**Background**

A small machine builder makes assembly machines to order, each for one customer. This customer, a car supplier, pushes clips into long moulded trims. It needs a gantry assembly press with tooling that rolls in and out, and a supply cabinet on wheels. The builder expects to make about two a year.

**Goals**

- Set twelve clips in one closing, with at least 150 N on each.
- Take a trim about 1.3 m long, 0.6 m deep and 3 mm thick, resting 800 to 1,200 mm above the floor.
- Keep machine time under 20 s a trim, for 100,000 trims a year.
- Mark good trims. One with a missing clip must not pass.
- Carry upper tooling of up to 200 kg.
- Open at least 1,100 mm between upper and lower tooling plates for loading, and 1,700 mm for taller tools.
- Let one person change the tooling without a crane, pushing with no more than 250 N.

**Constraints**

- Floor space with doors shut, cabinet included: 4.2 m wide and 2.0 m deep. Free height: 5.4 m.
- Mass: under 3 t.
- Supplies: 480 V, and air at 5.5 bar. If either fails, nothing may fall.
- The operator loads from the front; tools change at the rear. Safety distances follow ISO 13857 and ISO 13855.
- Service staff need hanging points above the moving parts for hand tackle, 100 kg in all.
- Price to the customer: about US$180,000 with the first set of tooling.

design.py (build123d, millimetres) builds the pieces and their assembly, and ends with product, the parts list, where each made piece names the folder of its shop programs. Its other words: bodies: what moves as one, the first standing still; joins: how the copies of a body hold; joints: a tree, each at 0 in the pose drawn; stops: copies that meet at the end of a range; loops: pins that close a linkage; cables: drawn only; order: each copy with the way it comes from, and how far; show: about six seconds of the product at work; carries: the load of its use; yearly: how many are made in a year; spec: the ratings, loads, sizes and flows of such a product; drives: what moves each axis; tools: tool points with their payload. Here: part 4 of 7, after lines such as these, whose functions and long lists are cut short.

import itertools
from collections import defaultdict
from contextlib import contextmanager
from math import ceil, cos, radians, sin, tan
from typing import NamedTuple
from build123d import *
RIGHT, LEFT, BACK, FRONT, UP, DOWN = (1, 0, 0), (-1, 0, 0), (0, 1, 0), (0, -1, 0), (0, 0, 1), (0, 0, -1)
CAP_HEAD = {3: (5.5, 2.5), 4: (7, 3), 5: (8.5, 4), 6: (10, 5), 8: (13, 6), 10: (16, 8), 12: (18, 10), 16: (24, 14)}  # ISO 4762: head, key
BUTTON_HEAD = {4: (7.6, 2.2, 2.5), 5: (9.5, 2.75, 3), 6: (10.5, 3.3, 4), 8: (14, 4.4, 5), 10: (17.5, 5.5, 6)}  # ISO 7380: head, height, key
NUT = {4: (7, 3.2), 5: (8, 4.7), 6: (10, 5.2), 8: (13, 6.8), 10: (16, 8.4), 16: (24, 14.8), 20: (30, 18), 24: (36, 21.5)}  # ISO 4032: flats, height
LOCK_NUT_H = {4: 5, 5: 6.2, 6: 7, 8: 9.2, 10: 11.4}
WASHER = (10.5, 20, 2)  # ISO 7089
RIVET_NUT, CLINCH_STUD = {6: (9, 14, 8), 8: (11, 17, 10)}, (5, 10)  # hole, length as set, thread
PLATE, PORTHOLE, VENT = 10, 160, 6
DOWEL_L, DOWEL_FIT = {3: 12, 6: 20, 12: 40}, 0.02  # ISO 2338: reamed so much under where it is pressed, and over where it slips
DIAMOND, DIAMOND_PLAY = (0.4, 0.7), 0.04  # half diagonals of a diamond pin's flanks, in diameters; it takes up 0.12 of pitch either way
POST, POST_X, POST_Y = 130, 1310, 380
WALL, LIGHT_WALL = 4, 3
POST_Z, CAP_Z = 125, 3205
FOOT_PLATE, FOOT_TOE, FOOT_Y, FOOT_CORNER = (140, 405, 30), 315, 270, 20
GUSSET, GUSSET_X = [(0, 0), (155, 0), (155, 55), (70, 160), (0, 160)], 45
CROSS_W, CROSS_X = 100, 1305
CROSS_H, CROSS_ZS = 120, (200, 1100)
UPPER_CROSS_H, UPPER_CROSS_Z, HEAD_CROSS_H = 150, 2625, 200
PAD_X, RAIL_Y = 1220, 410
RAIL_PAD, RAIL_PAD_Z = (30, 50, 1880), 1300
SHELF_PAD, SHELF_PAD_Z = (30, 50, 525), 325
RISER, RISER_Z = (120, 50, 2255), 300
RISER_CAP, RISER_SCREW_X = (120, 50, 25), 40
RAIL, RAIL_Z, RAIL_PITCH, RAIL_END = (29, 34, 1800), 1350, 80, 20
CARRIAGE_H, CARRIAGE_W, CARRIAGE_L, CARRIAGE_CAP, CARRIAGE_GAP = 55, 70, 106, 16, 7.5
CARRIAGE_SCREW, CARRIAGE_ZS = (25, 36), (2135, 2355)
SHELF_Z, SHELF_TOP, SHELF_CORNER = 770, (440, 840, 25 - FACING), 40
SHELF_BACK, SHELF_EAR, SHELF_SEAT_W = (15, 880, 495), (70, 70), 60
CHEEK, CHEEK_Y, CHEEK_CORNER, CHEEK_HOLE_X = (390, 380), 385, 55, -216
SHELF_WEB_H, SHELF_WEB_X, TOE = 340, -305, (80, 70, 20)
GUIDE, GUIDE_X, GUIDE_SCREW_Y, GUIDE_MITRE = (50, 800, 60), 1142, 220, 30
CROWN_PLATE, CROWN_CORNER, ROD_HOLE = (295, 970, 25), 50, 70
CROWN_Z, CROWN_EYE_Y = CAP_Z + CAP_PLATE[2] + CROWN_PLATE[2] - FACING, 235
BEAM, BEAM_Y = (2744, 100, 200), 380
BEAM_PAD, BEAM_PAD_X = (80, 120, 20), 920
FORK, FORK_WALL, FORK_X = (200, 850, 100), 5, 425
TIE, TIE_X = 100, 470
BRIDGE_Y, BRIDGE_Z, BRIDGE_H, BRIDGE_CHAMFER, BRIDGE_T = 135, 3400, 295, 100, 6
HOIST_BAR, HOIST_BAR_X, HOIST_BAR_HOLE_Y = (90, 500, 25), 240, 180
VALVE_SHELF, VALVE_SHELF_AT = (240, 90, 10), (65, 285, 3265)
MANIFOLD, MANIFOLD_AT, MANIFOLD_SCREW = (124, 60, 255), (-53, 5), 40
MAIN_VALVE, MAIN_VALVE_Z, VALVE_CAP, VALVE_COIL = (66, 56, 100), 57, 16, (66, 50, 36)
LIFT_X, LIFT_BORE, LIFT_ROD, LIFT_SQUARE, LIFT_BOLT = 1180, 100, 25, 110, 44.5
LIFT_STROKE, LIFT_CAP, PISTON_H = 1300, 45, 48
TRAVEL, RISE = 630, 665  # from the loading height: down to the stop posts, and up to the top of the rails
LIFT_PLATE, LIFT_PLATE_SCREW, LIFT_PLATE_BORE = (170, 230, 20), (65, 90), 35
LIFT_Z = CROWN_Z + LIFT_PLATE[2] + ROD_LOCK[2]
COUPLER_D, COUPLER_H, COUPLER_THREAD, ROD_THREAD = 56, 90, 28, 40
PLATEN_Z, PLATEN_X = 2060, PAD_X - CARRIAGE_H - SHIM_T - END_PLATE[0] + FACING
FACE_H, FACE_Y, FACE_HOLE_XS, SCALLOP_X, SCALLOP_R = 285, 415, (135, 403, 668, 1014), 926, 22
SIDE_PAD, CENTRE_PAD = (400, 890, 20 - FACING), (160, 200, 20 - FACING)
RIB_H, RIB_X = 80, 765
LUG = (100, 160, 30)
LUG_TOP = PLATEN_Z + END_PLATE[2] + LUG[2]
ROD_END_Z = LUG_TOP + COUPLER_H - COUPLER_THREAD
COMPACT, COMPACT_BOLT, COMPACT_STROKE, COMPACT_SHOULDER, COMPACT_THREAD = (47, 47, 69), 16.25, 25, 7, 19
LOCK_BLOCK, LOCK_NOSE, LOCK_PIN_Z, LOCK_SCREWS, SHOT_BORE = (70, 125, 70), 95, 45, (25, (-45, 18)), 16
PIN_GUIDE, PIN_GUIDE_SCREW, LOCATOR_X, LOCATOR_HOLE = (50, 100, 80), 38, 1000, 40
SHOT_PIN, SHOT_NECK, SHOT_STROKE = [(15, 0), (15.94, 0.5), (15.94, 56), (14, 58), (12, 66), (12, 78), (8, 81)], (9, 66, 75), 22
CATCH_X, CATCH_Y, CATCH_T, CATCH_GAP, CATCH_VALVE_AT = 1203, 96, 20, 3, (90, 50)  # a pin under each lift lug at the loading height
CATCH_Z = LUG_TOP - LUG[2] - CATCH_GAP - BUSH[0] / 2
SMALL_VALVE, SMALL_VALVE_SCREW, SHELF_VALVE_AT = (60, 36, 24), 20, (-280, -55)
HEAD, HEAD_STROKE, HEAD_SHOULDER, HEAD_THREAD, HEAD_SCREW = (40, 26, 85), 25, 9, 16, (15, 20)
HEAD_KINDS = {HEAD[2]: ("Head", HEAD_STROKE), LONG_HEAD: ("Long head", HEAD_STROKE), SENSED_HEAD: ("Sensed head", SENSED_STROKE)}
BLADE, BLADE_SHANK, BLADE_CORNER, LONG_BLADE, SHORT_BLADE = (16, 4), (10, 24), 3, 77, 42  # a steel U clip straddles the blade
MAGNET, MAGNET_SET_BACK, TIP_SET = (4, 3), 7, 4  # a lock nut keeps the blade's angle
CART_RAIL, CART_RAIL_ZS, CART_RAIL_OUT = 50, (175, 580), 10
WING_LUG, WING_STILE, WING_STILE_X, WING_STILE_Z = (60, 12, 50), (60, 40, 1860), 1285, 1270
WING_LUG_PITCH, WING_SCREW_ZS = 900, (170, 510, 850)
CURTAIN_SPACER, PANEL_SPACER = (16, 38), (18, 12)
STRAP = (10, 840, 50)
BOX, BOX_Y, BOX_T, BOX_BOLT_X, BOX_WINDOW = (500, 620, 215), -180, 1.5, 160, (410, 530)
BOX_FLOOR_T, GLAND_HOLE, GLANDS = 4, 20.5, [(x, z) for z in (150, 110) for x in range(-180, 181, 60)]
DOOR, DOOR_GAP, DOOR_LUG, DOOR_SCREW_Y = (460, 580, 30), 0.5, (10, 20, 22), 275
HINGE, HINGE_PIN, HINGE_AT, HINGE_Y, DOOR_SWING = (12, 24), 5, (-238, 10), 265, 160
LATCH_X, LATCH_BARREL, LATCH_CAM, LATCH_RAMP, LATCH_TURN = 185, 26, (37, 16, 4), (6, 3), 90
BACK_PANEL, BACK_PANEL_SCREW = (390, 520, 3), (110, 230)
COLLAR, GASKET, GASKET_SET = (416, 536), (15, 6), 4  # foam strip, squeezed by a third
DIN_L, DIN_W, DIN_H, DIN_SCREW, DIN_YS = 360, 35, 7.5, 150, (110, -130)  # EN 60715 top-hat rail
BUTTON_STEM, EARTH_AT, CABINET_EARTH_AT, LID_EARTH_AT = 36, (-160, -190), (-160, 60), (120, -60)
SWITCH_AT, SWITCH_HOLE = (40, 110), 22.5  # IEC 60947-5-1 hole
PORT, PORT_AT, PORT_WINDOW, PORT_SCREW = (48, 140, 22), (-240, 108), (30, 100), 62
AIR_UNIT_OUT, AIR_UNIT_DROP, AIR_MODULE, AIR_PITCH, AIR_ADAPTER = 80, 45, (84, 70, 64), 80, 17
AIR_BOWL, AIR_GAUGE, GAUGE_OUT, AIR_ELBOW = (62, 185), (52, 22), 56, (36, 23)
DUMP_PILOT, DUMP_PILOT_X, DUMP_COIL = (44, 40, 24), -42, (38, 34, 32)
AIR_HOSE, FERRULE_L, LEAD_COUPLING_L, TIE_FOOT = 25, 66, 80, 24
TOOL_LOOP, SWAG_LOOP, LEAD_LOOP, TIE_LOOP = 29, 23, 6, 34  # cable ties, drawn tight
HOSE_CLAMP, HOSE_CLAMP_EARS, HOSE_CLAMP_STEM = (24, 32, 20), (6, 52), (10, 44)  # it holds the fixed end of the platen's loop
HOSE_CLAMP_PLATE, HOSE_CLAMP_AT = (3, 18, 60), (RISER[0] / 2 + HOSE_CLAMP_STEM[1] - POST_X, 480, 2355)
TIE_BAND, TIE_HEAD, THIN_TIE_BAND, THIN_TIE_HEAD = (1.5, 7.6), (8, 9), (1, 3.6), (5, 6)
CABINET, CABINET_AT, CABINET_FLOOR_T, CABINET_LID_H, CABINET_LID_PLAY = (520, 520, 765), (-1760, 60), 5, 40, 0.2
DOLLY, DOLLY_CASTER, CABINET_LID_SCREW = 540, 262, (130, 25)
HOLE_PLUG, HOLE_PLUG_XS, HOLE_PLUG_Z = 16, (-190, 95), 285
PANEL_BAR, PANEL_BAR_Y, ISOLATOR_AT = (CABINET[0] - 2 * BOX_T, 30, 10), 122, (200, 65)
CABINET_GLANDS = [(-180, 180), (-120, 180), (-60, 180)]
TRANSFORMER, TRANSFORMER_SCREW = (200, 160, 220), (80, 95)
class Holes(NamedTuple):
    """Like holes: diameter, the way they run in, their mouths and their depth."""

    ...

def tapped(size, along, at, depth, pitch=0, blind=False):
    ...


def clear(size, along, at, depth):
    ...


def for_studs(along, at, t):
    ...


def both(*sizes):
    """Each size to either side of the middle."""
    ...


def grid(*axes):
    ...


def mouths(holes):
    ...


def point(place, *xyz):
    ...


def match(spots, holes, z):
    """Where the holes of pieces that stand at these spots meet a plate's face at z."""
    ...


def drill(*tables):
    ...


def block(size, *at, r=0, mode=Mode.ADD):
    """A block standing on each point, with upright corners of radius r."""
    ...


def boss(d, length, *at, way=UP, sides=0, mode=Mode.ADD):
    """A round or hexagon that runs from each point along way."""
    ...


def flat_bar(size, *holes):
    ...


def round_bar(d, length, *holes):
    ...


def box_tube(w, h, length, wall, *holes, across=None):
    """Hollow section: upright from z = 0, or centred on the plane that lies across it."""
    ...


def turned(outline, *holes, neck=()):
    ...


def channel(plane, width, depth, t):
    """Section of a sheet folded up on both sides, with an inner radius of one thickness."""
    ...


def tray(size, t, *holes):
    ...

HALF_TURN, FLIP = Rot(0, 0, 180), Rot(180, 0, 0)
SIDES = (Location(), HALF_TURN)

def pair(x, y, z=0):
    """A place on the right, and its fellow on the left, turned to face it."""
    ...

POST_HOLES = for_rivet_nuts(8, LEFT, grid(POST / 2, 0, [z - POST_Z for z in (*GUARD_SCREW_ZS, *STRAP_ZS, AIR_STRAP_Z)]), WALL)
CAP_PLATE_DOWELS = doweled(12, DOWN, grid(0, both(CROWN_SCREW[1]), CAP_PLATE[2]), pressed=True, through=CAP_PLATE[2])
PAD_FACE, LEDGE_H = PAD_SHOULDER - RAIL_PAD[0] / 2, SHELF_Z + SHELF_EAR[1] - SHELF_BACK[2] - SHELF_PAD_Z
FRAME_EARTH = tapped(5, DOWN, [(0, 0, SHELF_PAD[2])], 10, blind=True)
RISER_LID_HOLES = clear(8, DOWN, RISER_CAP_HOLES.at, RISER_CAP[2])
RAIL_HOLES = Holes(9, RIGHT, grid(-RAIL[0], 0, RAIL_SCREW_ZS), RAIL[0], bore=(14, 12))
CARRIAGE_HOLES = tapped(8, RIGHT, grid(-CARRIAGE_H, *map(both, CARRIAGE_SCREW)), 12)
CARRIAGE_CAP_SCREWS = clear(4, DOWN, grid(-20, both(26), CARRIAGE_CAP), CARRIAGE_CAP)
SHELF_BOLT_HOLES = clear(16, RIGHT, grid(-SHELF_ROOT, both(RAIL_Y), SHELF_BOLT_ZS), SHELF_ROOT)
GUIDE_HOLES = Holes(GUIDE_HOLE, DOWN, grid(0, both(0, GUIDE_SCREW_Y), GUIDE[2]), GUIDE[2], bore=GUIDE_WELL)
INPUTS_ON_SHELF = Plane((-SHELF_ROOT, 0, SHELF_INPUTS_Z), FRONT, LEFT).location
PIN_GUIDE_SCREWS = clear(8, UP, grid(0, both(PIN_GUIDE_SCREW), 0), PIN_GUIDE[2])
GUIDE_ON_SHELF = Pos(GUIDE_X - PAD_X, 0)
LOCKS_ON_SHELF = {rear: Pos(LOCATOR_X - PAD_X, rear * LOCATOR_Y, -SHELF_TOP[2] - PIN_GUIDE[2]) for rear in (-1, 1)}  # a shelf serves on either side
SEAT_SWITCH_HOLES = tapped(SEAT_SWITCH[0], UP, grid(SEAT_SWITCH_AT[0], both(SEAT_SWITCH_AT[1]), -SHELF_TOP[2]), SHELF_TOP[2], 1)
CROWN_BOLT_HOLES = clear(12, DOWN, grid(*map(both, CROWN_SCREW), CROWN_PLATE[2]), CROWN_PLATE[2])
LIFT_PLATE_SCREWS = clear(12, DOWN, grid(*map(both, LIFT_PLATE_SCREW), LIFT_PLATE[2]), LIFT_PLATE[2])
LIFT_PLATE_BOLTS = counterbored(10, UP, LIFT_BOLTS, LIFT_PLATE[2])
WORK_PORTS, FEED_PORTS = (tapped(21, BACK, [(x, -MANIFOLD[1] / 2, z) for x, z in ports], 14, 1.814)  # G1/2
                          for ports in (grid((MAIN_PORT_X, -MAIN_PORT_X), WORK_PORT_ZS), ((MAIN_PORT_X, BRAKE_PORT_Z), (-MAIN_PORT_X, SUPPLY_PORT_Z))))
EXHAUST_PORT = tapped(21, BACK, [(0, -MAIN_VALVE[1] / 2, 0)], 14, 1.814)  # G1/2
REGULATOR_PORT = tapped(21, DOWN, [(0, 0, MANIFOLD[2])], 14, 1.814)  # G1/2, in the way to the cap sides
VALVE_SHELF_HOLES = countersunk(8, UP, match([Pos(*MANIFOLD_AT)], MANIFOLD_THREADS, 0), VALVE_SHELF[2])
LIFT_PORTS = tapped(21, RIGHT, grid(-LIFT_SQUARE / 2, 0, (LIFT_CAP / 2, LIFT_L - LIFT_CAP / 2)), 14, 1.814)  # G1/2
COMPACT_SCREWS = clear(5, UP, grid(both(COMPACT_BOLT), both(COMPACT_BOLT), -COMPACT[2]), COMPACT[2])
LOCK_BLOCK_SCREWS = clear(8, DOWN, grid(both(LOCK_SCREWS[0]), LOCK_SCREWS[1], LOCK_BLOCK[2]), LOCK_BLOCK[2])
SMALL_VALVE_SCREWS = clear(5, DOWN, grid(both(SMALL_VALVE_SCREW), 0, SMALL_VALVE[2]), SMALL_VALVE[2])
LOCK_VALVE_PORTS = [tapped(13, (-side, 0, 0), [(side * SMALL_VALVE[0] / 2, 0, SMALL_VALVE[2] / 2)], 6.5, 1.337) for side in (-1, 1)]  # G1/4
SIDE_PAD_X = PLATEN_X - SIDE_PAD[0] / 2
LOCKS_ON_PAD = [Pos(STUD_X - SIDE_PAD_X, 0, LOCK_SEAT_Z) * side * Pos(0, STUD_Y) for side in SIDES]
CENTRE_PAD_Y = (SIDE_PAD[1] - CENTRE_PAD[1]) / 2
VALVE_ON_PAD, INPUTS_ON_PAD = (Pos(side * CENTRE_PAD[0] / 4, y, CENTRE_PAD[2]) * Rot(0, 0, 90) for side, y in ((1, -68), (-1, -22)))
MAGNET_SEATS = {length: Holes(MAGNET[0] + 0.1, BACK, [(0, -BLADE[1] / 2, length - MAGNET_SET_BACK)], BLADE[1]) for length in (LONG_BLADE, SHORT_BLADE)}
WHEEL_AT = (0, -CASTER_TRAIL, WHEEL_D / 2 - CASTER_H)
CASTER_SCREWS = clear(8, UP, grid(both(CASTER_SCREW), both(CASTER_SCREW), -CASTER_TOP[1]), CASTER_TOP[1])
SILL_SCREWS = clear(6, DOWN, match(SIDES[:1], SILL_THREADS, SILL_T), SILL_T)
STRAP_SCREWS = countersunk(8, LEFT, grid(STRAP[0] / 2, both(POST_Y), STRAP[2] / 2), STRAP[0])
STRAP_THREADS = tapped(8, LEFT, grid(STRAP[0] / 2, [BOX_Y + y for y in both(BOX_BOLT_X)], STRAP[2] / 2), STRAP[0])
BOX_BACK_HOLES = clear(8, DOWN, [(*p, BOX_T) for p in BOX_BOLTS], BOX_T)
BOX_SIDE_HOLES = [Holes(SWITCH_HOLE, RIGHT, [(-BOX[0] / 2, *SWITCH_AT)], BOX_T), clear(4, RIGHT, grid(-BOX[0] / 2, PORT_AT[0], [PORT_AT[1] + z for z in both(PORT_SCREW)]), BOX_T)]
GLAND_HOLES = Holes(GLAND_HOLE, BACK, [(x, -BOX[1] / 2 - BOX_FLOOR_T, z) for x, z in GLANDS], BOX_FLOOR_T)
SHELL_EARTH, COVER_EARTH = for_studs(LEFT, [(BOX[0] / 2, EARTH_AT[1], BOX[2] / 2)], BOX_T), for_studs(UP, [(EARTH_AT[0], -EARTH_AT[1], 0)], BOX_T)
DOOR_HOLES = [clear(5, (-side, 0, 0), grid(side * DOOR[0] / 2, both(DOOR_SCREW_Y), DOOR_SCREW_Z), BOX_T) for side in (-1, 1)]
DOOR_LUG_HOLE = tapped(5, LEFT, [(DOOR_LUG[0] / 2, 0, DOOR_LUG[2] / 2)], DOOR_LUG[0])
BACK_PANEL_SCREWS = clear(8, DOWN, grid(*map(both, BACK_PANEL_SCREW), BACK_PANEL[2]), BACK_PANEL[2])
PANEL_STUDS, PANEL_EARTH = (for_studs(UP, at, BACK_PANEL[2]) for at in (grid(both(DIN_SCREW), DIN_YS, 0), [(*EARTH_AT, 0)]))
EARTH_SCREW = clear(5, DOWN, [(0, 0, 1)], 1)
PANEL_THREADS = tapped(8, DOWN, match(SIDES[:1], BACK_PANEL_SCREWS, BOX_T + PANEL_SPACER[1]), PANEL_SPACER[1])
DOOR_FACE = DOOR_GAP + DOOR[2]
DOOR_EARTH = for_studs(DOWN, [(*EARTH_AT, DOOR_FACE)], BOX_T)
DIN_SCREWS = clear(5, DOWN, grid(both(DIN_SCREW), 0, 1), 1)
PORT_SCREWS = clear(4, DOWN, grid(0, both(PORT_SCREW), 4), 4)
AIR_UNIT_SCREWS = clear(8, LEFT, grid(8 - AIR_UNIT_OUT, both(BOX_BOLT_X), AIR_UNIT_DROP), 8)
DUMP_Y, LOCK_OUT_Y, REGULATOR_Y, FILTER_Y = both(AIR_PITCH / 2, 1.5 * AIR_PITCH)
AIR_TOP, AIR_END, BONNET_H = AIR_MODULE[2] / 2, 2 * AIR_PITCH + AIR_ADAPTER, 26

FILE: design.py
AIR_PORTS = [tapped(21, (0, -end, 0), [(0, end * AIR_END, 0)], 14, 1.814) for end in (-1, 1)]  # G1/2
BOWL_THREADS = tapped(50, UP, grid(0, (REGULATOR_Y, FILTER_Y), -AIR_TOP), 10, 2)
GAUGE_PORT = tapped(13, LEFT, [(GAUGE_OUT - 6, REGULATOR_Y, 0)], 10, 1.337)  # G1/4
AIR_KNOBS = [Pos(0, LOCK_OUT_Y, AIR_TOP), Pos(0, REGULATOR_Y, AIR_TOP + BONNET_H)]
AIR_ELBOW_PORT = tapped(21, FRONT, [(0, AIR_TOP, AIR_ELBOW[1])], 14, 1.814)  # G1/2


def make_strap():
    return flat_bar(STRAP, STRAP_SCREWS, STRAP_THREADS)


def make_enclosure():
    """As its maker delivers it, with the holes for glands, button and port cut to order."""
    width, height, depth = BOX
    face, (knuckle, eye), (pin_x, pin_z) = depth + BOX_T, HINGE, HINGE_AT
    with BuildPart() as box:
        block((width, height + 2 * BOX_T, face))
        fillet(box.edges().filter_by(Axis.Y), 2 * BOX_T)
        block((*COLLAR, DOOR_FACE - BOX_T - GASKET_SET), (0, 0, face), r=2 * BOX_T)
        block((COLLAR[0] - 2 * BOX_T, COLLAR[1] - 2 * BOX_T, DOOR_FACE), (0, 0, depth), r=BOX_T, mode=Mode.SUBTRACT)
        with BuildSketch(Plane.XZ), Locations((0, face / 2)):
            RectangleRounded(width - 2 * BOX_T, depth - BOX_T, BOX_T)
        extrude(amount=height / 2, both=True, mode=Mode.SUBTRACT)
        block((COLLAR[0], BOX_FLOOR_T, 90), (0, -(height + BOX_FLOOR_T) / 2, 85))  # gland plate
        boss(*PANEL_SPACER, *match(SIDES[:1], BACK_PANEL_SCREWS, BOX_T))
        boss(*CLINCH_STUD, *SHELL_EARTH.at, way=SHELL_EARTH.along)
        ears = [y + dy for y in both(HINGE_Y) for dy in both(eye / 2 + 4.1)]
        block((knuckle, 8, pin_z), *grid(pin_x, ears, face))
        boss(knuckle, 8, *grid(pin_x, [y - 4 for y in ears], face + pin_z), way=BACK)
        boss(HINGE_PIN, eye + 2, *grid(pin_x, [y - eye / 2 - 1 for y in both(HINGE_Y)], face + pin_z), way=BACK)
        with BuildSketch(Plane.YZ.offset(-width / 2)), Locations(PORT_AT):
            RectangleRounded(*PORT_WINDOW, 2)
        extrude(amount=BOX_T, mode=Mode.SUBTRACT)
        drill(BOX_BACK_HOLES, PANEL_THREADS, GLAND_HOLES, *BOX_SIDE_HOLES)
    return box.part


def make_enclosure_door():
    """From the enclosure's face, with its hinge eyes, its earth stud and the barrel of its latch."""
    (knuckle, eye), (pin_x, pin_z), (_, cam_w, cam_t) = HINGE, HINGE_AT, LATCH_CAM
    eyes, lug = grid(pin_x, [y - eye / 2 for y in both(HINGE_Y)], pin_z), (LATCH_BARREL - cam_w) / 2
    with BuildPart() as door:
        block(DOOR, (0, 0, DOOR_GAP), r=4 * BOX_T)
        fillet(door.edges().group_by(Axis.Z)[-1], 2 * BOX_T)
        offset(amount=-BOX_T, openings=door.faces().sort_by(Axis.Z)[0])
        boss(knuckle, eye, *eyes, way=BACK)
        block((5, eye, 6), *grid(-DOOR[0] / 2 - BOX_T, both(HINGE_Y), pin_z - 3))
        boss(*CLINCH_STUD, *DOOR_EARTH.at, way=DOOR_EARTH.along)
        block((LATCH_BARREL, LATCH_BARREL, DOOR_FACE + BOX_T), (LATCH_X, 0, -BOX_T))
        block((lug, lug, cam_t), *[(LATCH_X + x, -x, -BOX_T - cam_t) for x in both((cam_w + lug) / 2)])  # the cam's stops
        boss(LATCH_BARREL + 2, 3, (LATCH_X, 0, DOOR_FACE))
        drill(Holes(HINGE_PIN + 0.1, BACK, eyes, eye), Holes(12.1, UP, [(LATCH_X, 0, -BOX_T)], 2 * DOOR_FACE))
    return door.part


def make_door_latch():
    """A quarter turn brings its cam behind the enclosure's rim, against the gasket's push."""
    reach, width, t = LATCH_CAM
    with BuildPart() as latch:
        block(LATCH_CAM, (reach / 2, 0, -BOX_T - t))
        top = latch.faces().sort_by(Axis.Z)[-1]
        chamfer(top.edges().sort_by(Axis.X)[1:], *LATCH_RAMP, reference=top)  # ramps draw the door in
        add(turned([(width, -BOX_T - t), (width, -BOX_T), (12, -BOX_T), (12, DOOR_FACE + 3), (20, DOOR_FACE + 3), (18, DOOR_FACE + 7)]))
        block((20, 2, 3), (0, 0, DOOR_FACE + 4), mode=Mode.SUBTRACT)  # driver slot
    return latch.part


def make_enclosure_cover():
    return tray(DOOR, BOX_T, COVER_EARTH, *DOOR_HOLES)


def make_window_collar():
    """Half of the upstand round a window. It turns drips aside, and the cover's gasket bears on its edge."""
    with BuildPart() as collar:
        extrude(channel(Plane((0, -COLLAR[1] / 2, 0)), COLLAR[0], COLLAR[1] / 2, BOX_T), DOOR[2] + DOOR_GAP - BOX_T - GASKET_SET)
    return collar.part


def gasket(width, height, corner):
    with BuildPart() as strip:
        with BuildSketch():
            RectangleRounded(width, height, corner)
        extrude(amount=GASKET[1])
        chamfer(strip.edges().group_by(Axis.Z)[0], BOX_T)
        block((width - 2 * GASKET[0], height - 2 * GASKET[0], GASKET[1]), mode=Mode.SUBTRACT)
    return strip.part


def make_cover_gasket():
    return gasket(*[size + GASKET[0] for size in COLLAR], PLATE)


def make_cover_lug():
    return flat_bar(DOOR_LUG, DOOR_LUG_HOLE)


def make_back_panel():
    return flat_bar(BACK_PANEL, BACK_PANEL_SCREWS, PANEL_STUDS, PANEL_EARTH)


def make_din_rail():
    half = [(13.5, 0), (13.5, DIN_H - 1), (DIN_W / 2, DIN_H - 1), (DIN_W / 2, DIN_H), (12.5, DIN_H), (12.5, 1)]
    with BuildPart() as rail:
        with BuildSketch(Plane.YZ):
            Polygon(*half, *[(-y, z) for y, z in reversed(half)], align=None)
        extrude(amount=DIN_L / 2, both=True)
        drill(DIN_SCREWS)
    return rail.part


def make_module(width, height, depth):
    """A case with terminal shoulders, and a clip for the top-hat rail."""
    with BuildPart() as module:
        block((width, height, depth - 20))
        block((width, height - 30, depth))
        block((width, DIN_W + 8, 4), (0, 0, -4))
        block((width, DIN_W, 1), (0, 0, -1), mode=Mode.SUBTRACT)
        block((width, DIN_W - 1, 4), (0, 0, -4), mode=Mode.SUBTRACT)
    return module.part


def make_service_port():
    with BuildPart() as port:
        block((*PORT[:2], PORT_SCREWS.depth), r=8)
        block((PORT[0] - 6, 2 * PORT_SCREW - 12, PORT[2]), r=6)
        block((PORT_WINDOW[0] - 1, PORT_WINDOW[1] - 1, 25), (0, 0, -25), r=2)
        block((PORT[0] + 14, 24, PORT[2] - 10), r=3)  # hinge and latch of its flap
        block((20, 22, 8), *grid(0, both(0, 32), PORT[2] - 8), mode=Mode.SUBTRACT)  # sockets
        drill(PORT_SCREWS)
    return port.part


def make_gland():
    with BuildPart() as gland:
        boss(20, 10, way=DOWN)  # M20 x 1.5
        boss(24, 6, sides=6)
        boss(22, 26)
        Hole(6.5)
    return gland.part


def make_blanking_plug():
    with BuildPart() as plug:
        boss(20, 10, way=DOWN)  # M20 x 1.5
        boss(24, 4, sides=6)
    return plug.part


def knob_stem():
    with BuildPart() as stem:
        boss(12, 16)
        boss(16, 4, (0, 0, 16), sides=6)
    return stem.part


def make_air_unit():
    width, length, height = AIR_MODULE
    with BuildPart() as module:
        block(AIR_MODULE, (0, 0, -AIR_TOP), r=22)
        fillet(module.edges().filter_by(Plane.XY), 5)
    with BuildPart() as unit:
        boss(40, 2 * AIR_END, (0, -AIR_END, 0), way=BACK, sides=6)
        with Locations(*grid(0, (DUMP_Y, LOCK_OUT_Y, REGULATOR_Y, FILTER_Y))):
            add(module.part)
        clamps = both(0, AIR_PITCH, 2 * AIR_PITCH)
        with BuildSketch(*[Plane.XZ.offset(y) for y in clamps]):
            RectangleRounded(width - 8, height - 6, 12)
        extrude(amount=(AIR_PITCH - length) / 2, both=True)
        boss(8, 6, *grid(width / 2 - 5, clamps, both(height / 5)), way=RIGHT)  # the clamps' screws
        block((AIR_UNIT_SCREWS.depth, 30, 2 * AIR_UNIT_DROP + 24), *grid(4 - AIR_UNIT_OUT, both(BOX_BOLT_X), -AIR_UNIT_DROP - 12))  # wall brackets
        block((AIR_UNIT_OUT, AIR_PITCH - length, 30), *grid(-AIR_UNIT_OUT / 2, both(BOX_BOLT_X), -15))
        block((*DUMP_PILOT[:2], DUMP_PILOT[2] + 10), (DUMP_PILOT_X, DUMP_Y, AIR_TOP - 10), r=8)
        add(Pos(0, REGULATOR_Y, AIR_TOP) * turned([(54, 0), (50, 8), (36, 14), (36, BONNET_H)]))
        boss(34, GAUGE_PORT.at[0][0], (0, REGULATOR_Y, 0), way=RIGHT)
        for seat in AIR_KNOBS:
            add(seat * knob_stem())
        drill(AIR_UNIT_SCREWS, BOWL_THREADS, GAUGE_PORT, *AIR_PORTS)
    return unit.part


def make_filter_bowl():
    """A metal bowl with its locking ring and its drain cock."""
    d, h = AIR_BOWL
    with BuildPart() as bowl:
        boss(d - 2, h, way=DOWN)
        fillet(bowl.edges().group_by(Axis.Z)[0], 8)
        add(turned([(d - 2, -30), (d + 4, -26), (d + 4, -4), (d - 2, 0)]))
        boss(BOWL_THREADS.d, BOWL_THREADS.depth - 1)
        add(turned([(8, -h - 20), (16, -h - 18), (16, -h - 10), (10, -h - 8), (10, -h)]))
    return bowl.part


def make_air_gauge():
    d, depth = AIR_GAUGE
    return turned([(13, -14), (13, -6), (16, -6), (16, 0), (d - 8, 0), (d, 4), (d, depth)])  # G1/4


def make_gauge_bezel():
    d = AIR_GAUGE[0]
    with BuildPart() as bezel:
        add(turned([(d, 0), (d, -3), (d + 2, -3), (d + 2, 7), (d - 4, 11), (d - 8, 11), (d - 8, 4)]))
        with BuildSketch(Plane.XY.offset(4)), PolarLocations(d / 2 - 8, 11, -135, 270, endpoint=True):
            Rectangle(5, 1)
        extrude(amount=-0.4, mode=Mode.SUBTRACT)
        block((d / 3, 1.5, 1), (d / 8, 0, 4))
    return bezel.part


def make_lock_out_knob():
    with BuildPart() as knob:
        add(turned([(58, 0), (58, 5), (36, 9), (34, 30), (30, 32)]))
        block((14, 54, 44), r=6)
        add(knob_stem(), mode=Mode.SUBTRACT)
        drill(Holes(7, RIGHT, [(-7, 19, 36)], 14))  # for a padlock
    return knob.part


def make_outlet_elbow():
    flats, reach = AIR_ELBOW
    with BuildPart() as elbow:
        block((flats, AIR_TOP + flats / 2, flats), (0, AIR_TOP / 2 - flats / 4, reach - flats / 2))
        chamfer(elbow.edges().filter_by(Axis.Y), 5)
        boss(21, 12, way=DOWN)  # G1/2
        boss(26, reach)
        drill(AIR_ELBOW_PORT)
    return elbow.part


def make_regulator_knob():
    with BuildPart() as knob:
        add(turned([(38, 0), (38, 6), (34, 30), (28, 34)]))
        with BuildSketch(Plane.XY.offset(8)), PolarLocations(19, 10):
            Circle(3)
        extrude(amount=26, mode=Mode.SUBTRACT)
        add(knob_stem(), mode=Mode.SUBTRACT)
    return knob.part


def make_hose_ferrule():
    crimps = [(d, z + dz) for z in (38, 52) for d, dz in ((32, -2), (30, 0), (32, 2))]
    with BuildPart() as ferrule:
        add(turned([(21, -12), (21, 0), (26, 0), (26, 26), (32, 28), *crimps, (32, FERRULE_L)]))  # G1/2
        boss(30, 14, (0, 0, 12), sides=6)
        drill(Holes(14, DOWN, [(0, 0, FERRULE_L)], FERRULE_L + 12, bore=(AIR_HOSE, FERRULE_L - 30)))
    return ferrule.part


def make_hose_sleeve():
    return turned([(28, -18), (30, -16), (30, 12), (32, 12), (32, 18)], Holes(AIR_HOSE - 1, UP, [(0, 0, -18)], 36))


def make_air_coupler():
    return turned([(11, -36), (14, -32), (14, -16), (27, -16), (27, 0)], Holes(8, DOWN, [(0, 0, 0)], 36))


def make_cart_plug():
    return turned([(8, -48), (11, -45), (11, -28), (16, -28), (16, -16), (12, -16), (12, 0)], Holes(5, DOWN, [(0, 0, 0)], 48))  # ISO 6150 B


def make_lead_coupling():
    end = LEAD_COUPLING_L / 2
    return turned([(9, -end), (14, -28), (14, -8), (15, -8), (15, 8), (14, 8), (14, 28), (9, end)])  # IEC 61076-2-101 M12


def make_lead_plug():
    return turned([(12, -52), (12, -46), (15, -46), (15, -34), (14, -34), (14, -12), (9, 0)])  # IEC 61076-2-101 M12


def make_mains_plug():
    with BuildPart() as plug:
        add(turned([(50, -130), (50, -95), (62, -95), (62, -50), (28, 0)]))  # IEC 60309 shell
        boss(44, 32, (0, 0, -130), mode=Mode.SUBTRACT)
        boss(5, 30, *grid(both(9), both(9), -128))
    return plug.part


def make_bundle_tie(bundle):
    """Drawn tight, its band runs straight from each line of the bundle to the next."""
    with BuildSketch() as packed:
        with BuildLine():
            for d, x, y in bundle.values():
                CenterArc((x, y), d / 2, 0, 360)
        make_hull()
    with BuildPart() as tie:
        with BuildSketch():
            offset(packed.sketch, TIE_BAND[0])
            with Locations((packed.sketch.bounding_box().max.X + TIE_HEAD[0] / 2, 0)):
                Rectangle(*TIE_HEAD)
            add(packed.sketch, mode=Mode.SUBTRACT)
        extrude(amount=TIE_BAND[1] / 2, both=True)
    return tie.part


def make_cable_tie(loop, band=TIE_BAND, head=TIE_HEAD):
    with BuildPart() as tie:
        with BuildSketch():
            Circle(loop / 2 + band[0])
            with Locations(((loop + band[0] + head[0]) / 2, 0)):
                Rectangle(*head)
            Circle(loop / 2, mode=Mode.SUBTRACT)
        extrude(amount=band[1] / 2, both=True)
    return tie.part


def make_hose_tie():
    with BuildPart() as tie:
        add(make_cable_tie(TIE_LOOP))
        block((TIE_FOOT - TIE_LOOP / 2 - 1, 24, 24), (-(TIE_FOOT + TIE_LOOP / 2 + 1) / 2, 0, -12))
    return tie.part


def make_hose_clamp():
    (bore, outside, width), (stem, reach) = HOSE_CLAMP, HOSE_CLAMP_STEM
    with BuildPart() as clamp:
        with BuildSketch():
            Circle(outside / 2)
            Rectangle(*HOSE_CLAMP_EARS)
        extrude(amount=width / 2, both=True)
        boss(stem, reach, way=LEFT)
        block(HOSE_CLAMP_PLATE, (HOSE_CLAMP_PLATE[0] / 2 - reach, 0, -HOSE_CLAMP_PLATE[2] / 2))
        Hole(bore / 2)
    return clamp.part


# ---------------------------------------------------------------- supply cabinet
CABINET_LID = (*[size + 2 * (BOX_T + CABINET_LID_PLAY) for size in CABINET[:2]], CABINET_LID_H)
CABINET_H = CABINET[2] + GASKET_SET + BOX_T
LID_EARTH = for_studs(UP, [(*LID_EARTH_AT, 0)], BOX_T)
CABINET_PILOTS = [Holes(3.3, (-side, 0, 0), [(side * CABINET[0] / 2, CABINET_H - CABINET[2] / 2 - CABINET_LID_SCREW[1], CABINET[1] / 2 - CABINET_LID_SCREW[0])], BOX_T) for side in (-1, 1)]
HOLE_PLUG_HOLES = Holes(HOLE_PLUG, UP, [(-x, HOLE_PLUG_Z - CABINET[2] / 2, 0) for x in HOLE_PLUG_XS], BOX_T)
ISOLATOR_HOLE = Holes(SWITCH_HOLE, RIGHT, [(-CABINET[0] / 2, *ISOLATOR_AT)], BOX_T)
PANEL_BAR_THREADS = tapped(8, DOWN, grid(both(BACK_PANEL_SCREW[0]), 0, PANEL_BAR[2]), PANEL_BAR[2])
CABINET_LID_SCREWS = [clear(4, (-side, 0, 0), grid(side * CABINET_LID[0] / 2, both(CABINET_LID_SCREW[0]), CABINET_LID_SCREW[1]), BOX_T) for side in (-1, 1)]
CABINET_GLAND_HOLES = Holes(GLAND_HOLE, UP, [(x, -y, 0) for x, y in CABINET_GLANDS], BOX_T)
TRANSFORMER_SCREWS = clear(8, DOWN, grid(*map(both, TRANSFORMER_SCREW), 6), 6)
CABINET_FLOOR_HOLES = clear(8, DOWN, grid(*map(both, TRANSFORMER_SCREW), CABINET_FLOOR_T), CABINET_FLOOR_T)
CABINET_EARTH = tapped(5, DOWN, [(*CABINET_EARTH_AT, CABINET_FLOOR_T)], CABINET_FLOOR_T)


def make_dolly_tube():
    return box_tube(CART_RAIL, CART_RAIL, DOLLY - CART_RAIL, LIGHT_WALL, across=Plane.YZ)


def make_cabinet_floor():
    return flat_bar((DOLLY - PLATE, DOLLY - PLATE, CABINET_FLOOR_T), CABINET_FLOOR_HOLES, CABINET_EARTH)


def make_cabinet_half():
    with BuildPart() as half:
        extrude(channel(Plane.XZ, CABINET[0], CABINET[1] / 2, BOX_T), CABINET[2] / 2, both=True)
        drill(HOLE_PLUG_HOLES, *CABINET_PILOTS)
    return half.part


def make_cabinet_back():
    with BuildPart() as back:
        extrude(channel(Plane.XZ, CABINET[0], CABINET[1] / 2, BOX_T), CABINET[2] / 2, both=True)
        block((*BOX_WINDOW, BOX_T), r=PLATE, mode=Mode.SUBTRACT)
        drill(ISOLATOR_HOLE, *CABINET_PILOTS)
    return back.part


def make_panel_bar():
    return flat_bar(PANEL_BAR, PANEL_BAR_THREADS)


def make_hole_plug():
    d = HOLE_PLUG
    return turned([(d - 1, -8), (d + 0.8, -BOX_T), (d, -BOX_T), (d, 0), (d + 6, 0), (d + 4, 3), (d - 6, 5)], Holes(d - 3, UP, [(0, 0, -8)], 8))


def make_lid_gasket():
    return gasket(*CABINET[:2], BOX_T + 0.5)


def make_cabinet_lid():
    return tray(CABINET_LID, BOX_T, CABINET_GLAND_HOLES, LID_EARTH, *CABINET_LID_SCREWS)


def make_transformer():
    width, depth, height = TRANSFORMER
    with BuildPart() as transformer:
        block((width, 2 * TRANSFORMER_SCREW[1] + 24, TRANSFORMER_SCREWS.depth))
        block((width, depth - 70, height - 25))  # core
        block((width - 70, depth, height - 110), (0, 0, 45), r=25)  # windings
        block((width - 60, 30, height))  # terminals
        drill(TRANSFORMER_SCREWS)
    return transformer.part


# ---------------------------------------------------------------- fasteners
def make_cap_screw(d, length):
    head, key = CAP_HEAD[d]
    with BuildPart() as screw:
        boss(head, d)
        boss(d, length, way=DOWN)
        boss(key, 0.55 * d, (0, 0, d), way=DOWN, sides=6, mode=Mode.SUBTRACT)
    return screw.part


def make_hex_bolt(d, length):
    with BuildPart() as bolt:
        boss(NUT[d][0], 5 * d / 8, sides=6)
        boss(d, length, way=DOWN)
    return bolt.part


def make_dowel(d):
    return turned([(0.8 * d, 0), (d, d / 10), (d, DOWEL_L[d] - d / 10), (0.8 * d, DOWEL_L[d])])


def make_diamond_pin(d):
    """A shank ground like a dowel, an undercut and a head. The head is relieved along x, so that it bears on two lands only."""
    half, lead, head = DOWEL_L[d] / 2, d / 10, d - DIAMOND_PLAY
    with BuildPart() as pin:
        add(turned([(0.8 * d, 0), (d, lead), (d, half), (0.9 * d, half), (0.9 * d, half + lead), (head, half + 2 * lead), (head, 2 * half - lead), (0.7 * d, 2 * half)]))
        with BuildSketch(Plane.XY.offset(half)):
            Circle(d)
            Polygon((DIAMOND[0] * d, 0), (0, DIAMOND[1] * d), (-DIAMOND[0] * d, 0), (0, -DIAMOND[1] * d), mode=Mode.SUBTRACT)
        extrude(amount=half, mode=Mode.SUBTRACT)
    return pin.part


def make_washer():
    return round_bar(*WASHER[1:], Holes(WASHER[0], UP, [(0, 0, 0)], WASHER[2]))


def make_button_screw(d, length):
    head, high, key = BUTTON_HEAD[d]
    with BuildPart() as screw:
        add(turned([(d, -length), (d, 0), (head, 0), (head, 0.2 * high), (0.85 * head, 0.5 * high), (1.25 * key, high)]))
        boss(key, 0.6 * high, (0, 0, high), way=DOWN, sides=6, mode=Mode.SUBTRACT)
    return screw.part


def make_flat_screw(d, length):
    with BuildPart() as screw:
        add(turned([(d, -length), (d, -0.62 * d), (2.24 * d, 0)]))
        boss(0.6 * d, 0.4 * d, way=DOWN, sides=6, mode=Mode.SUBTRACT)
    return screw.part


def make_threaded_rod(d, length):
    return turned([(d, -length), (d, 0)])


def make_tapping_screw(d, length):
    return turned([(d, -length), (d, 0), (1.9 * d, 0), (1.9 * d, 0.45 * d), (1.3 * d, 0.7 * d)])


def make_nut(d, thin=False):
    with BuildPart() as nut:
        boss(NUT[d][0], d / 2 if thin else NUT[d][1], sides=6)
        Hole(d / 2)
    return nut.part


def make_lock_nut(d):
    with BuildPart() as nut:
        boss(*NUT[d], sides=6)
        boss(0.9 * NUT[d][0], LOCK_NUT_H[d])
        Hole(d / 2)
    return nut.part


def make_rivet_nut(d, wall):
    """As set: a small countersunk head in front of the wall, and the fold behind it."""
    hole, length, _ = RIVET_NUT[d]
    outline = [(hole, -length), (hole, -wall - 2), (hole + 3, -wall - 1.5), (hole + 3, -wall), (hole, -wall), (hole, -0.5), (hole + 1, 0)]
    return turned(outline, Holes(d, DOWN, [(0, 0, 0)], length))


# ---------------------------------------------------------------- putting it together
# Screws are of class 10.9. On the rails, the rods, the platen and the tools, every thread without a lock nut takes medium threadlocker.
places, bodies = defaultdict(list), defaultdict(list, frame=[])
joins, joints, loops, drives, order = [], [], [], [], []
lugs, locks, switches = {}, {}, defaultdict(list)
at_work = {"body": "frame", "steps": order}


def heading(place, way):
    return point(Location((0, 0, 0), place.orientation), *way)


def aimed(at, z_way, y_way):
    return Plane(at, x_dir=Vector(y_way).cross(Vector(z_way)), z_dir=z_way).location


def copy(piece, place, body=None):
    places[piece].append(place)
    name = f"{piece}-{len(places[piece])}"
    bodies[body or at_work["body"]].append(name)
    return name


def step(names, place, way, travel, **how):
    at_work["steps"].append({"put": names, "from": heading(place, way), "travel": travel, **how})
    return names


def fit(piece, place, way=UP, travel=60, body=None, **joined):
    """Puts one copy on, from the way given in its own axes, and joins it: weld=[...], press=[...]."""
    name = copy(piece, place, body)
    step([name], place, way, travel)
    joins.extend([name, other, kind] for kind, others in joined.items() for other in others)
    return name


def unit(place, way, travel, *parts):
    """The parts of one bought unit: piece, place within the unit and, if it moves, body."""
    return step([copy(piece, place * within, *body) for piece, within, *body in parts], place, way, travel)


def screws(piece, place, holes, sunk=3):
    spots = [place * mouth for mouth in mouths(holes)]
    return step([copy(piece, spot) for spot in spots], spots[0], UP, float(piece.rpartition("x")[2]) + sunk)


def nuts(piece, place, holes, grip):
    spots = [place * mouth * Pos(0, 0, -grip) * FLIP for mouth in mouths(holes)]
    step([copy(piece, spot) for spot in spots], spots[0], UP, 18)


def rivet_nuts(size, tube, place, holes):
    spots = [place * mouth for mouth in mouths(holes)]
    joins.extend([name, tube, "stake"] for name in step([copy(f"Rivet nut M{size}", spot) for spot in spots], spots[0], UP, 25))


def dowels(host, place, holes):
    """Pressed into the host by half their length. Of each pair a round one places the piece, and a diamond pin clocks it."""
    d = round(holes.d)
    pins = []
    for first, second in zip(holes.at[::2], holes.at[1::2]):
        for kind, at in (("Dowel", first), ("Diamond pin", second)):
            spot = place * Plane(at, Vector(second) - Vector(first), -Vector(holes.along)).location * Pos(0, 0, -DOWEL_L[d] / 2)
            pins.append(copy(f"{kind} {d}x{DOWEL_L[d]}", spot))
    joins.extend([name, host, "press"] for name in step(pins, spot, UP, DOWEL_L[d] + 15))


def studs(sheet, place, holes):
    for mouth in mouths(holes):
        fit("Clinch stud M5x10", place * mouth * FLIP, DOWN, 15, press=[sheet])

def earth(name, place, holes, toward):
    """A ring lug on a stud or screw of its own. Its wire leaves toward the way given."""
    through = Vector(holes.along) * (not holes.pitch)
    lugs[name] = place * aimed(Vector(holes.at[0]) + through * holes.depth, UP if holes.pitch else holes.along, toward)
    fit("Earth lug", lugs[name], travel=150)
    if holes.pitch:
        screws("Button screw M5x8", lugs[name], EARTH_SCREW)
    else:
        fit("Nut M5", lugs[name] * mouths(EARTH_SCREW)[0], travel=15)


def reed_switch(name, place, cylinder):
    switches[name].append(place)
    fit("Reed switch", place, LEFT, clamp=[cylinder])


@contextmanager
def group(name, place=Location(), way=UP, travel=100, body=None, **how):
    """What is built aside, and then put on as one."""
    before = dict(at_work)
    at_work.update(steps=[], body=body or before["body"])
    yield
    before["steps"].append({"group": name, "steps": at_work["steps"]})
    at_work.update(before)
    step([f"@{name}"], place, way, travel, **how)


def axis(name, kind, place, way, travel, by=None, force=0, speed=0, **more):
    joints.append({"name": name, "type": kind, "on": at_work["body"], "moves": name, "at": point(place), "axis": heading(place, way), **more})
    if travel:
        joints[-1]["range"] = [0, travel]
    if by:
        drives.append({"joint": name, "by": by, "rated": force, "peak": force, "speed": speed})


HERE, HANDS = Location(), ("right", "left")


def lock_cylinder(name, place, pin, stroke=COMPACT_STROKE):
    """Cylinder and pin, shot, with a switch for shot and one for drawn. 32 bore at 5.5 bar: 440 N out, 380 N in."""
    shoulder, locks[name] = Pos(0, 0, COMPACT_SHOULDER + stroke), place
    with group(f"{name} cylinder", place, DOWN, 140):
        parts = unit(place, UP, 60, ("Compact cylinder", HERE), ("Compact rod", shoulder, name))
        fit(pin, place * shoulder, body=name)
        for side, z in zip(SIDES, (COMPACT_STROKE, 0)):
            reed_switch(name, place * side * Pos(0, -COMPACT[1] / 2, z - COMPACT[2]) * Rot(0, 0, 90), parts[0])
    screws("Cap screw M5x80", place, COMPACT_SCREWS)
    axis(name, "slide", place, DOWN, stroke, parts, 380, 100)


def lock_valve(name, place, screw, valve="Lock valve", travel=400):
    with group(f"{name} lock valve", place, travel=travel):
        fit(valve, place)
        for piece, port in zip(("Silencer", "Push fitting"), LOCK_VALVE_PORTS):
            fit(piece, place * mouths(port)[0])
    screws(screw, place, SMALL_VALVE_SCREWS)


def drawn_back(names):
    """The pins and rods of these locks, moved to their open ends."""
    return {part: [joint["range"][1] * v for v in joint["axis"]] for joint in joints if joint["name"] in names for part in bodies[joint["name"]]}


def caster(kind, place, turn=0, *moving):
    """moving names the bodies of its fork and its wheel."""
    fork = Rot(0, 0, turn)
    unit(place, DOWN, 40, (f"{kind} caster top", HERE), (f"{kind} caster", fork, *moving[:1]), (f"{kind} wheel", fork * Pos(WHEEL_AT), *moving[1:]))
    for mouth, (x, y, _) in zip(mouths(CASTER_SCREWS), CASTER_SCREWS.at):
        at_work["steps"].append({"put": [copy("Cap screw M8x20", place * mouth)], "path": [(0, 0, -22), (2 * x, 2 * y, 0)]})
    if moving:
        axis(moving[0], "hinge", place, UP, None)
        axis(moving[1], "hinge", place * fork * Pos(WHEEL_AT), RIGHT, None, on=moving[0])


def build_side_frame(hand, side):
    corners = [side * Pos(POST_X, POST_Y), side * Pos(POST_X, -POST_Y) * HALF_TURN]
    crosses = [*grid(["Cross tube"], CROSS_ZS), ("Upper cross tube", UPPER_CROSS_Z), ("Head cross tube", CAP_Z - HEAD_CROSS_H / 2)]
    rear = heading(side, BACK)[1]
    with group(f"{hand} side frame", side, RIGHT, 300):
        # MIG fillet welds. Then its four pads and its cap plate are milled in one set-up, and the frame is drilled and painted.
        # The weldments are stress-relieved and faced on a bridge mill
        posts = [fit("Post", side * Pos(POST_X, POST_Y, POST_Z))]
        tubes = [fit(piece, side * Pos(CROSS_X, 0, z), FRONT, weld=posts) for piece, z in crosses]
        posts.append(fit("Post", side * Pos(POST_X, -POST_Y, POST_Z), FRONT, weld=tubes))
        cap = fit("Cap plate", side * Pos(POST_X, 0, CAP_Z), weld=posts)
        fit("Catch plate", side * Pos(CATCH_X, rear * CATCH_Y, CATCH_Z), DOWN, weld=tubes[2:3])
        for post, corner, end in zip(posts, corners, (1, -1)):
            foot = fit("Foot plate", corner * Pos(0, 0, POST_Z - FOOT_PLATE[2]), DOWN, weld=[post])
            for x in both(GUSSET_X):
                fit("Foot gusset", corner * Pos(x, POST / 2, POST_Z), BACK, 300, weld=[post, foot])
            fit("Rail pad", side * Pos(PAD_X - PAD_FACE, end * RAIL_Y, RAIL_PAD_Z), LEFT, weld=[post])
            fit("Shelf pad", side * Pos(PAD_X - PAD_FACE, end * RAIL_Y, SHELF_PAD_Z), LEFT, weld=[post])
            riser_axis = corner * Pos(0, (POST + RISER[1]) / 2, RISER_Z)
            riser = fit("Riser", riser_axis, BACK, weld=[post])
            fit("Riser cap", riser_axis * Pos(0, 0, RISER[2]), BACK, weld=[riser])
            for z in both(0, WING_LUG_PITCH):
                lug = riser_axis * Pos(end * (WING_STILE_X - POST_X), (RISER[1] + WING_LUG[1]) / 2, WING_STILE_Z + z - RISER_Z - WING_LUG[2] / 2)
                fit("Wing lug", lug, BACK, weld=[riser])
            if hand == "left" and end == rear:
                fit("Hose clamp", Pos(HOSE_CLAMP_AT), RIGHT, weld=[riser])
        dowels(cap, side * Pos(POST_X, 0, CAP_Z), CAP_PLATE_DOWELS)
        earth(f"{hand} frame", side * Pos(PAD_X - PAD_FACE, rear * RAIL_Y, SHELF_PAD_Z), FRAME_EARTH, (0, -rear, 0))
        build_catch(hand, rear)
        for post, corner, end in zip(posts, corners, (1, -1)):
            rivet_nuts(8, post, side * Pos(POST_X, end * POST_Y, POST_Z), POST_HOLES)
            lid = corner * Pos(0, (POST + RISER[1]) / 2, RISER_Z + RISER[2] + RISER_CAP[2])
            fit("Riser lid", lid, BACK)
            screws("Cap screw M8x45", lid, RISER_LID_HOLES)
            with group(f"{hand} foot {end}", way=DOWN):
                fit("Levelling foot", corner * Pos(0, FOOT_Y))
                fit("Nut M24", corner * Pos(0, FOOT_Y, POST_Z - FOOT_PLATE[2] - NUT[24][1]), travel=110)
            rail = side * Pos(PAD_X, end * RAIL_Y)
            fit("Rail", rail * Pos(0, 0, RAIL_Z), LEFT)
            screws("Cap screw M8x30", rail * Pos(0, 0, RAIL_Z), seats(RAIL_HOLES))
        build_shelf(hand, side, rear)


def catch_valve(sign):
    return aimed((sign * (CATCH_X + CATCH_VALVE_AT[0]), CATCH_Y + CATCH_T / 2, CATCH_Z + CATCH_VALVE_AT[1]), BACK, LEFT)


def build_catch(hand, sign):
    """It bears the platen at its loading height whenever no stroke is running, and while the press is built."""
    guide = aimed((sign * CATCH_X, CATCH_Y + CATCH_T / 2 + PIN_GUIDE[2], CATCH_Z), FRONT, (0, 0, sign))
    with group(f"{hand} catch", guide, DOWN, 60):
        fit("Pin guide", guide)
        lock_cylinder(f"{hand} catch", guide, "Locating pin")
    screws("Cap screw M8x100", guide, PIN_GUIDE_SCREWS)
    lock_valve(f"{hand} catch", catch_valve(sign), "Cap screw M5x35", travel=60)


def seats(holes):
    """The floors of counterbores, where the heads bear."""
    return holes._replace(at=[tuple(Vector(p) + Vector(holes.along) * holes.bore[1]) for p in holes.at])


SHELF_VALVE = Pos(PAD_X + SHELF_VALVE_AT[0], -CHEEK_Y - PLATE / 2, SHELF_Z + SHELF_VALVE_AT[1]) * Rot(90, 0, 0)
SHELF_INPUTS = Pos(PAD_X, 0, SHELF_Z) * INPUTS_ON_SHELF


def build_shelf(hand, side, rear):
    shelf = side * Pos(PAD_X, 0, SHELF_Z)
    with group(f"{hand} shelf", shelf, LEFT, 200):
        back = fit("Shelf back", shelf)
        top = fit("Shelf top", shelf, LEFT, weld=[back])
        cheeks = [fit("Shelf cheek", shelf * Pos(0, y), DOWN, 420, weld=[back, top]) for y in both(CHEEK_Y)]
        fit("Shelf web", shelf * Pos(SHELF_WEB_X, 0), DOWN, 420, weld=[top, *cheeks])
        for cheek, y in zip(cheeks, both(CHEEK_Y)):
            fit("Shelf toe", shelf * Pos(SHELF_WEB_X, y, -SHELF_TOP[2] - CHEEK[1] - TOE[2]), DOWN, weld=[cheek])
        fittings(lambda spot: side * spot, inputs=[SHELF_INPUTS])
        lock = shelf * LOCKS_ON_SHELF[rear]
        fit("Pin guide", lock, DOWN, 400)
        screws("Cap screw M8x100", lock, PIN_GUIDE_SCREWS)
        lock_cylinder(f"{hand} lower lock", lock, "Locating pin")
        lock_valve(hand, side * SHELF_VALVE, "Cap screw M5x30", "Bistable valve")
        fit("Seat switch", shelf * mouths(SEAT_SWITCH_HOLES)[rear < 0])
    screws("Hex bolt M16x35", shelf, SHELF_BOLT_HOLES)  # it stands on the pads' ledges
    fit("Guard sill", shelf * Pos(0, 0, SHELF_BACK[0]), travel=100)
    screws("Button screw M6x16", shelf * Pos(0, 0, SHELF_BACK[0]), SILL_SCREWS)
    guide, middle = shelf * GUIDE_ON_SHELF, Pos(0, 0, GUIDE[2] / 2)
    fit("Cart guide", guide * (HERE if rear > 0 else middle * FLIP * middle.inverse()), (0, 0, rear), 100)
    for mouth in mouths(seats(GUIDE_HOLES)):
        fit("Washer M10", guide * mouth)
    screws("Cap screw M10x65", guide * Pos(0, 0, WASHER[2]), seats(GUIDE_HOLES))


CATCHES = [f"{hand} catch" for hand in HANDS]
UPPER_LOCKS = [f"upper lock {k}" for k in (1, 2, 3, 4)]
UPPER_BUSHES = ("Locator bush", "Clearance bush", "Clearance bush", "Slotted bush")
PLATEN = Pos(0, 0, PLATEN_Z)
REAR_PAD = PLATEN * Pos(0, CENTRE_PAD_Y)


def build_platen():
    deck = PLATEN * Pos(0, 0, SIDE_PAD[2])
    with group("platen", travel=1300, body="platen"):
        faces = [fit("Platen face", deck * Pos(0, FACE_Y))]
        ribs = [fit("Platen rib", deck * Pos(x, 0), FRONT, weld=faces) for x in (RIB_X, -RIB_X, 0)]
        faces.append(fit("Platen face", deck * Pos(0, -FACE_Y), FRONT, weld=ribs))
        for side, face, rib in zip(SIDES, faces, ribs):
            fit("Platen centre pad", side * REAR_PAD, DOWN, weld=[face, ribs[2]])
            pad = fit("Platen side pad", side * PLATEN * Pos(SIDE_PAD_X, 0), DOWN, weld=[*faces, rib])
            end = fit("Platen end", side * PLATEN * Pos(PLATEN_X, 0), RIGHT, weld=[*faces, pad])
            fit("Lift lug", side * Pos(LIFT_X, 0, LUG_TOP - LUG[2]), weld=[end])
        for name, bush, (side, on_pad) in zip(UPPER_LOCKS, UPPER_BUSHES, grid(SIDES, LOCKS_ON_PAD)):
            lock = side * PLATEN * Pos(SIDE_PAD_X, 0) * on_pad
            with group(name, travel=400):
                seat = fit("Lock block", lock)
                fit(bush, lock, DOWN, press=[seat])
                lock_cylinder(name, lock * aimed((0, -LOCK_NOSE, LOCK_PIN_Z), BACK, RIGHT), "Shot pin", SHOT_STROKE)
            screws("Cap screw M8x85", lock, LOCK_BLOCK_SCREWS)
        lock_valve("upper", REAR_PAD * VALVE_ON_PAD, "Cap screw M5x35")
        fittings(lambda spot: REAR_PAD * spot, inputs=[INPUTS_ON_PAD])
        for side in SIDES:
            fit("Floating joint", side * Pos(LIFT_X, 0, LUG_TOP))


def fit_carriages():
    """Once the crown has set the rails' gauge, each slides up its rail, is shimmed to suit and is screwed to the platen."""
    at_work["body"] = "platen"
    for side, end, z in grid(SIDES, (1, -1), CARRIAGE_ZS[::-1]):
        carriage, caps = side * Pos(PAD_X, end * RAIL_Y, z), [turn * Pos(0, 0, CARRIAGE_L / 2) for turn in (HERE, FLIP)]
        with group(f"carriage {len(places['Carriage']) + 1}", way=DOWN, travel=z - RAIL_PAD_Z + CARRIAGE_L):
            unit(carriage, UP, 60, ("Carriage", HERE), *[("Carriage cap", cap) for cap in caps])
            for cap in caps:
                screws("Cap screw M4x25", carriage * cap, CARRIAGE_CAP_SCREWS)
        fit("Carriage shim", carriage, (0, end, 0), 100)
        for mouth in mouths(CARRIAGE_HOLES):
            screw = copy("Cap screw M8x30", carriage * Pos(PLATEN_X + CARRIAGE_H - PAD_X, 0) * mouth)
            order.append({"put": [screw], "path": [heading(side, way) for way in ((-50, 0, 0), (0, 0, LUG_TOP + CARRIAGE_L - z), (0, end * CROWN_PLATE[1] / 2, 0))]})
    at_work["body"] = "frame"


VALVE = Pos(VALVE_SHELF_AT) * Pos(*MANIFOLD_AT, VALVE_SHELF[2])
SPOOL = Pos((MANIFOLD[0] + MAIN_VALVE[0]) / 2, 0, MAIN_VALVE_Z + MAIN_VALVE[2] / 2)
COILS = [SPOOL * Pos(0, -3, z - VALVE_COIL[2] / 2) for z in both((MAIN_VALVE[2] + VALVE_COIL[2]) / 2 + VALVE_CAP)]
BRAKE_TEE, SUPPLY_TEE = (VALVE * aimed(port, FRONT, RIGHT) for port in FEED_PORTS.at)
OUTLETS = [VALVE * aimed(port, FRONT, way) for port, way in zip(WORK_PORTS.at, (RIGHT, (1, 0, -1), LEFT, LEFT))]
ELBOWS = [[aimed(point(side * Pos(LIFT_X, 0, LIFT_Z), *port), heading(side, LEFT), outlet) for port, outlet in zip(LIFT_PORTS.at, ((0, 1, -1), DOWN))] for side in SIDES]


def build_crown():
    middle = CROWN_Z + BEAM[2] / 2
    seats_ = [side * Pos(POST_X, 0, CROWN_Z - CROWN_PLATE[2]) for side in SIDES]
    with group("crown"):
        beams = [fit("Crown beam", Pos(0, BEAM_Y, middle))]
        ties = [fit("Crown tie", Pos(x, 0, CROWN_Z + BEAM[2] - 2 * WALL - TIE / 2), FRONT, weld=beams) for x in both(TIE_X)]
        fit("Valve shelf", Pos(VALVE_SHELF_AT), FRONT, weld=beams)
        beams.append(fit("Crown beam", Pos(0, -BEAM_Y, middle), FRONT, weld=ties))
        floor = fit("Bridge floor", Pos(0, 0, BRIDGE_Z - BRIDGE_T), weld=ties)
        for side, seat in zip(SIDES, seats_):
            fit("Bridge web", side * Pos(0, BRIDGE_Y, BRIDGE_Z), weld=[floor, *ties])
            web = fit("Bar hanger web", side * Pos(HOIST_BAR_X, 0, CROWN_Z + HOIST_BAR[2]), DOWN, 160, weld=[floor])
            fit("Crown bar", side * Pos(HOIST_BAR_X, 0, CROWN_Z), DOWN, weld=[web])
            fit("Fork tube", side * Pos(FORK_X, 0, CROWN_Z - FORK[2] / 2), DOWN, weld=beams)
            fit("Crown plate", seat, DOWN, weld=beams)
        for beam, y in zip(beams, (BEAM_Y, -BEAM_Y)):
            for end in pair(BEAM[0] / 2, y, middle):
                fit("Beam cap", end, RIGHT, weld=[beam])
            for x in both(0, BEAM_PAD_X):
                fit("Beam pad", Pos(x, y, CROWN_Z + BEAM[2]), weld=[beam])
                fit("Beam pad", Pos(x, y, CROWN_Z - BEAM_PAD[2]), DOWN, weld=[beam])
        with group("main valve", travel=300):
            unit(VALVE, UP, 60, ("Valve manifold", HERE), ("Main valve", SPOOL), *grid(["Valve coil"], COILS))
            fit("Stroke regulator", VALVE * mouths(REGULATOR_PORT)[0])
            for piece, place in (("Hose tee", BRAKE_TEE), ("Supply branch", SUPPLY_TEE), *grid(["Valve elbow"], OUTLETS)):
                fit(piece, place)
            fit("Exhaust silencer", VALVE * SPOOL * mouths(EXHAUST_PORT)[0])
        screws("Flat screw M8x20", Pos(VALVE_SHELF_AT), VALVE_SHELF_HOLES)
    for seat in seats_:
        screws("Cap screw M12x45", seat, CROWN_BOLT_HOLES)


def build_lift(hand, side, elbows):
    plate, cylinder = side * Pos(LIFT_X, 0, CROWN_Z), side * Pos(LIFT_X, 0, LIFT_Z)
    rod = Pos(0, 0, ROD_END_Z - LIFT_Z)
    with group(f"{hand} lift", travel=1000):
        parts = unit(cylinder, UP, 60, ("Lift cylinder", HERE), ("Lift rod", rod, "platen"))
        fit("Rod lock", plate * Pos(0, 0, LIFT_PLATE[2]), DOWN, 900)
        fit("Cylinder plate", plate, DOWN, 800)
        screws("Cap screw M10x140", plate, seats(LIFT_PLATE_BOLTS))
        fit("Rod nut", cylinder * rod * Pos(0, 0, COUPLER_THREAD), DOWN, body="platen")
        for elbow in elbows:
            fit("Hose elbow", elbow)
        for z in (0, TRAVEL, TRAVEL + RISE):
            reed_switch(f"{hand} lift", cylinder * Pos(1 - LIFT_SQUARE / 2, -28, LIFT_CAP + 11 + z), parts[0])
    screws("Cap screw M12x40", plate, LIFT_PLATE_SCREWS)
    return parts


HEADS, HEAD_CYLINDERS, ROD_HANGERS = {}, [], []


def head_cylinder(name, place, length=HEAD[2]):
    kind, _ = HEAD_KINDS[length]
    HEAD_CYLINDERS.append((place, length))
    parts = unit(place, UP, 60, (f"{kind} cylinder", HERE), (f"{kind} rod", Pos(0, 0, -HEAD_SHOULDER), name))
    reed_switch("heads", place * Pos(0, -HEAD[1] / 2, length - HEAD[2] / 2) * Rot(0, 0, 90), parts[0])
    fit("Thin nut M6", place * Pos(0, 0, -HEAD_SHOULDER - TIP_SET), DOWN, body=name)
    return parts


def fit_blade(length, place, name):
    """Its flat faces the front."""
    place = Pos(place.position) * FLIP
    blade = fit("Long blade" if length == LONG_BLADE else "Short blade", place, body=name)
    fit("Magnet", place * mouths(MAGNET_SEATS[length])[0] * Pos(0, 0, -(BLADE[1] + MAGNET[1]) / 2), body=name, glue=[blade])


def clip_head(place, way, travel, length, blade):
    """20 bore at 5.5 bar: 170 N."""
    name, (_, stroke) = f"head {len(HEADS) + 1}", HEAD_KINDS[length]
    HEADS[name] = stroke
    with group(name, place, way, travel):
        parts = head_cylinder(name, place, length)
        fit_blade(blade, place * Pos(0, 0, -HEAD_SHOULDER - TIP_SET), name)
    axis(name, "slide", place, DOWN, stroke, parts, 170, 150)
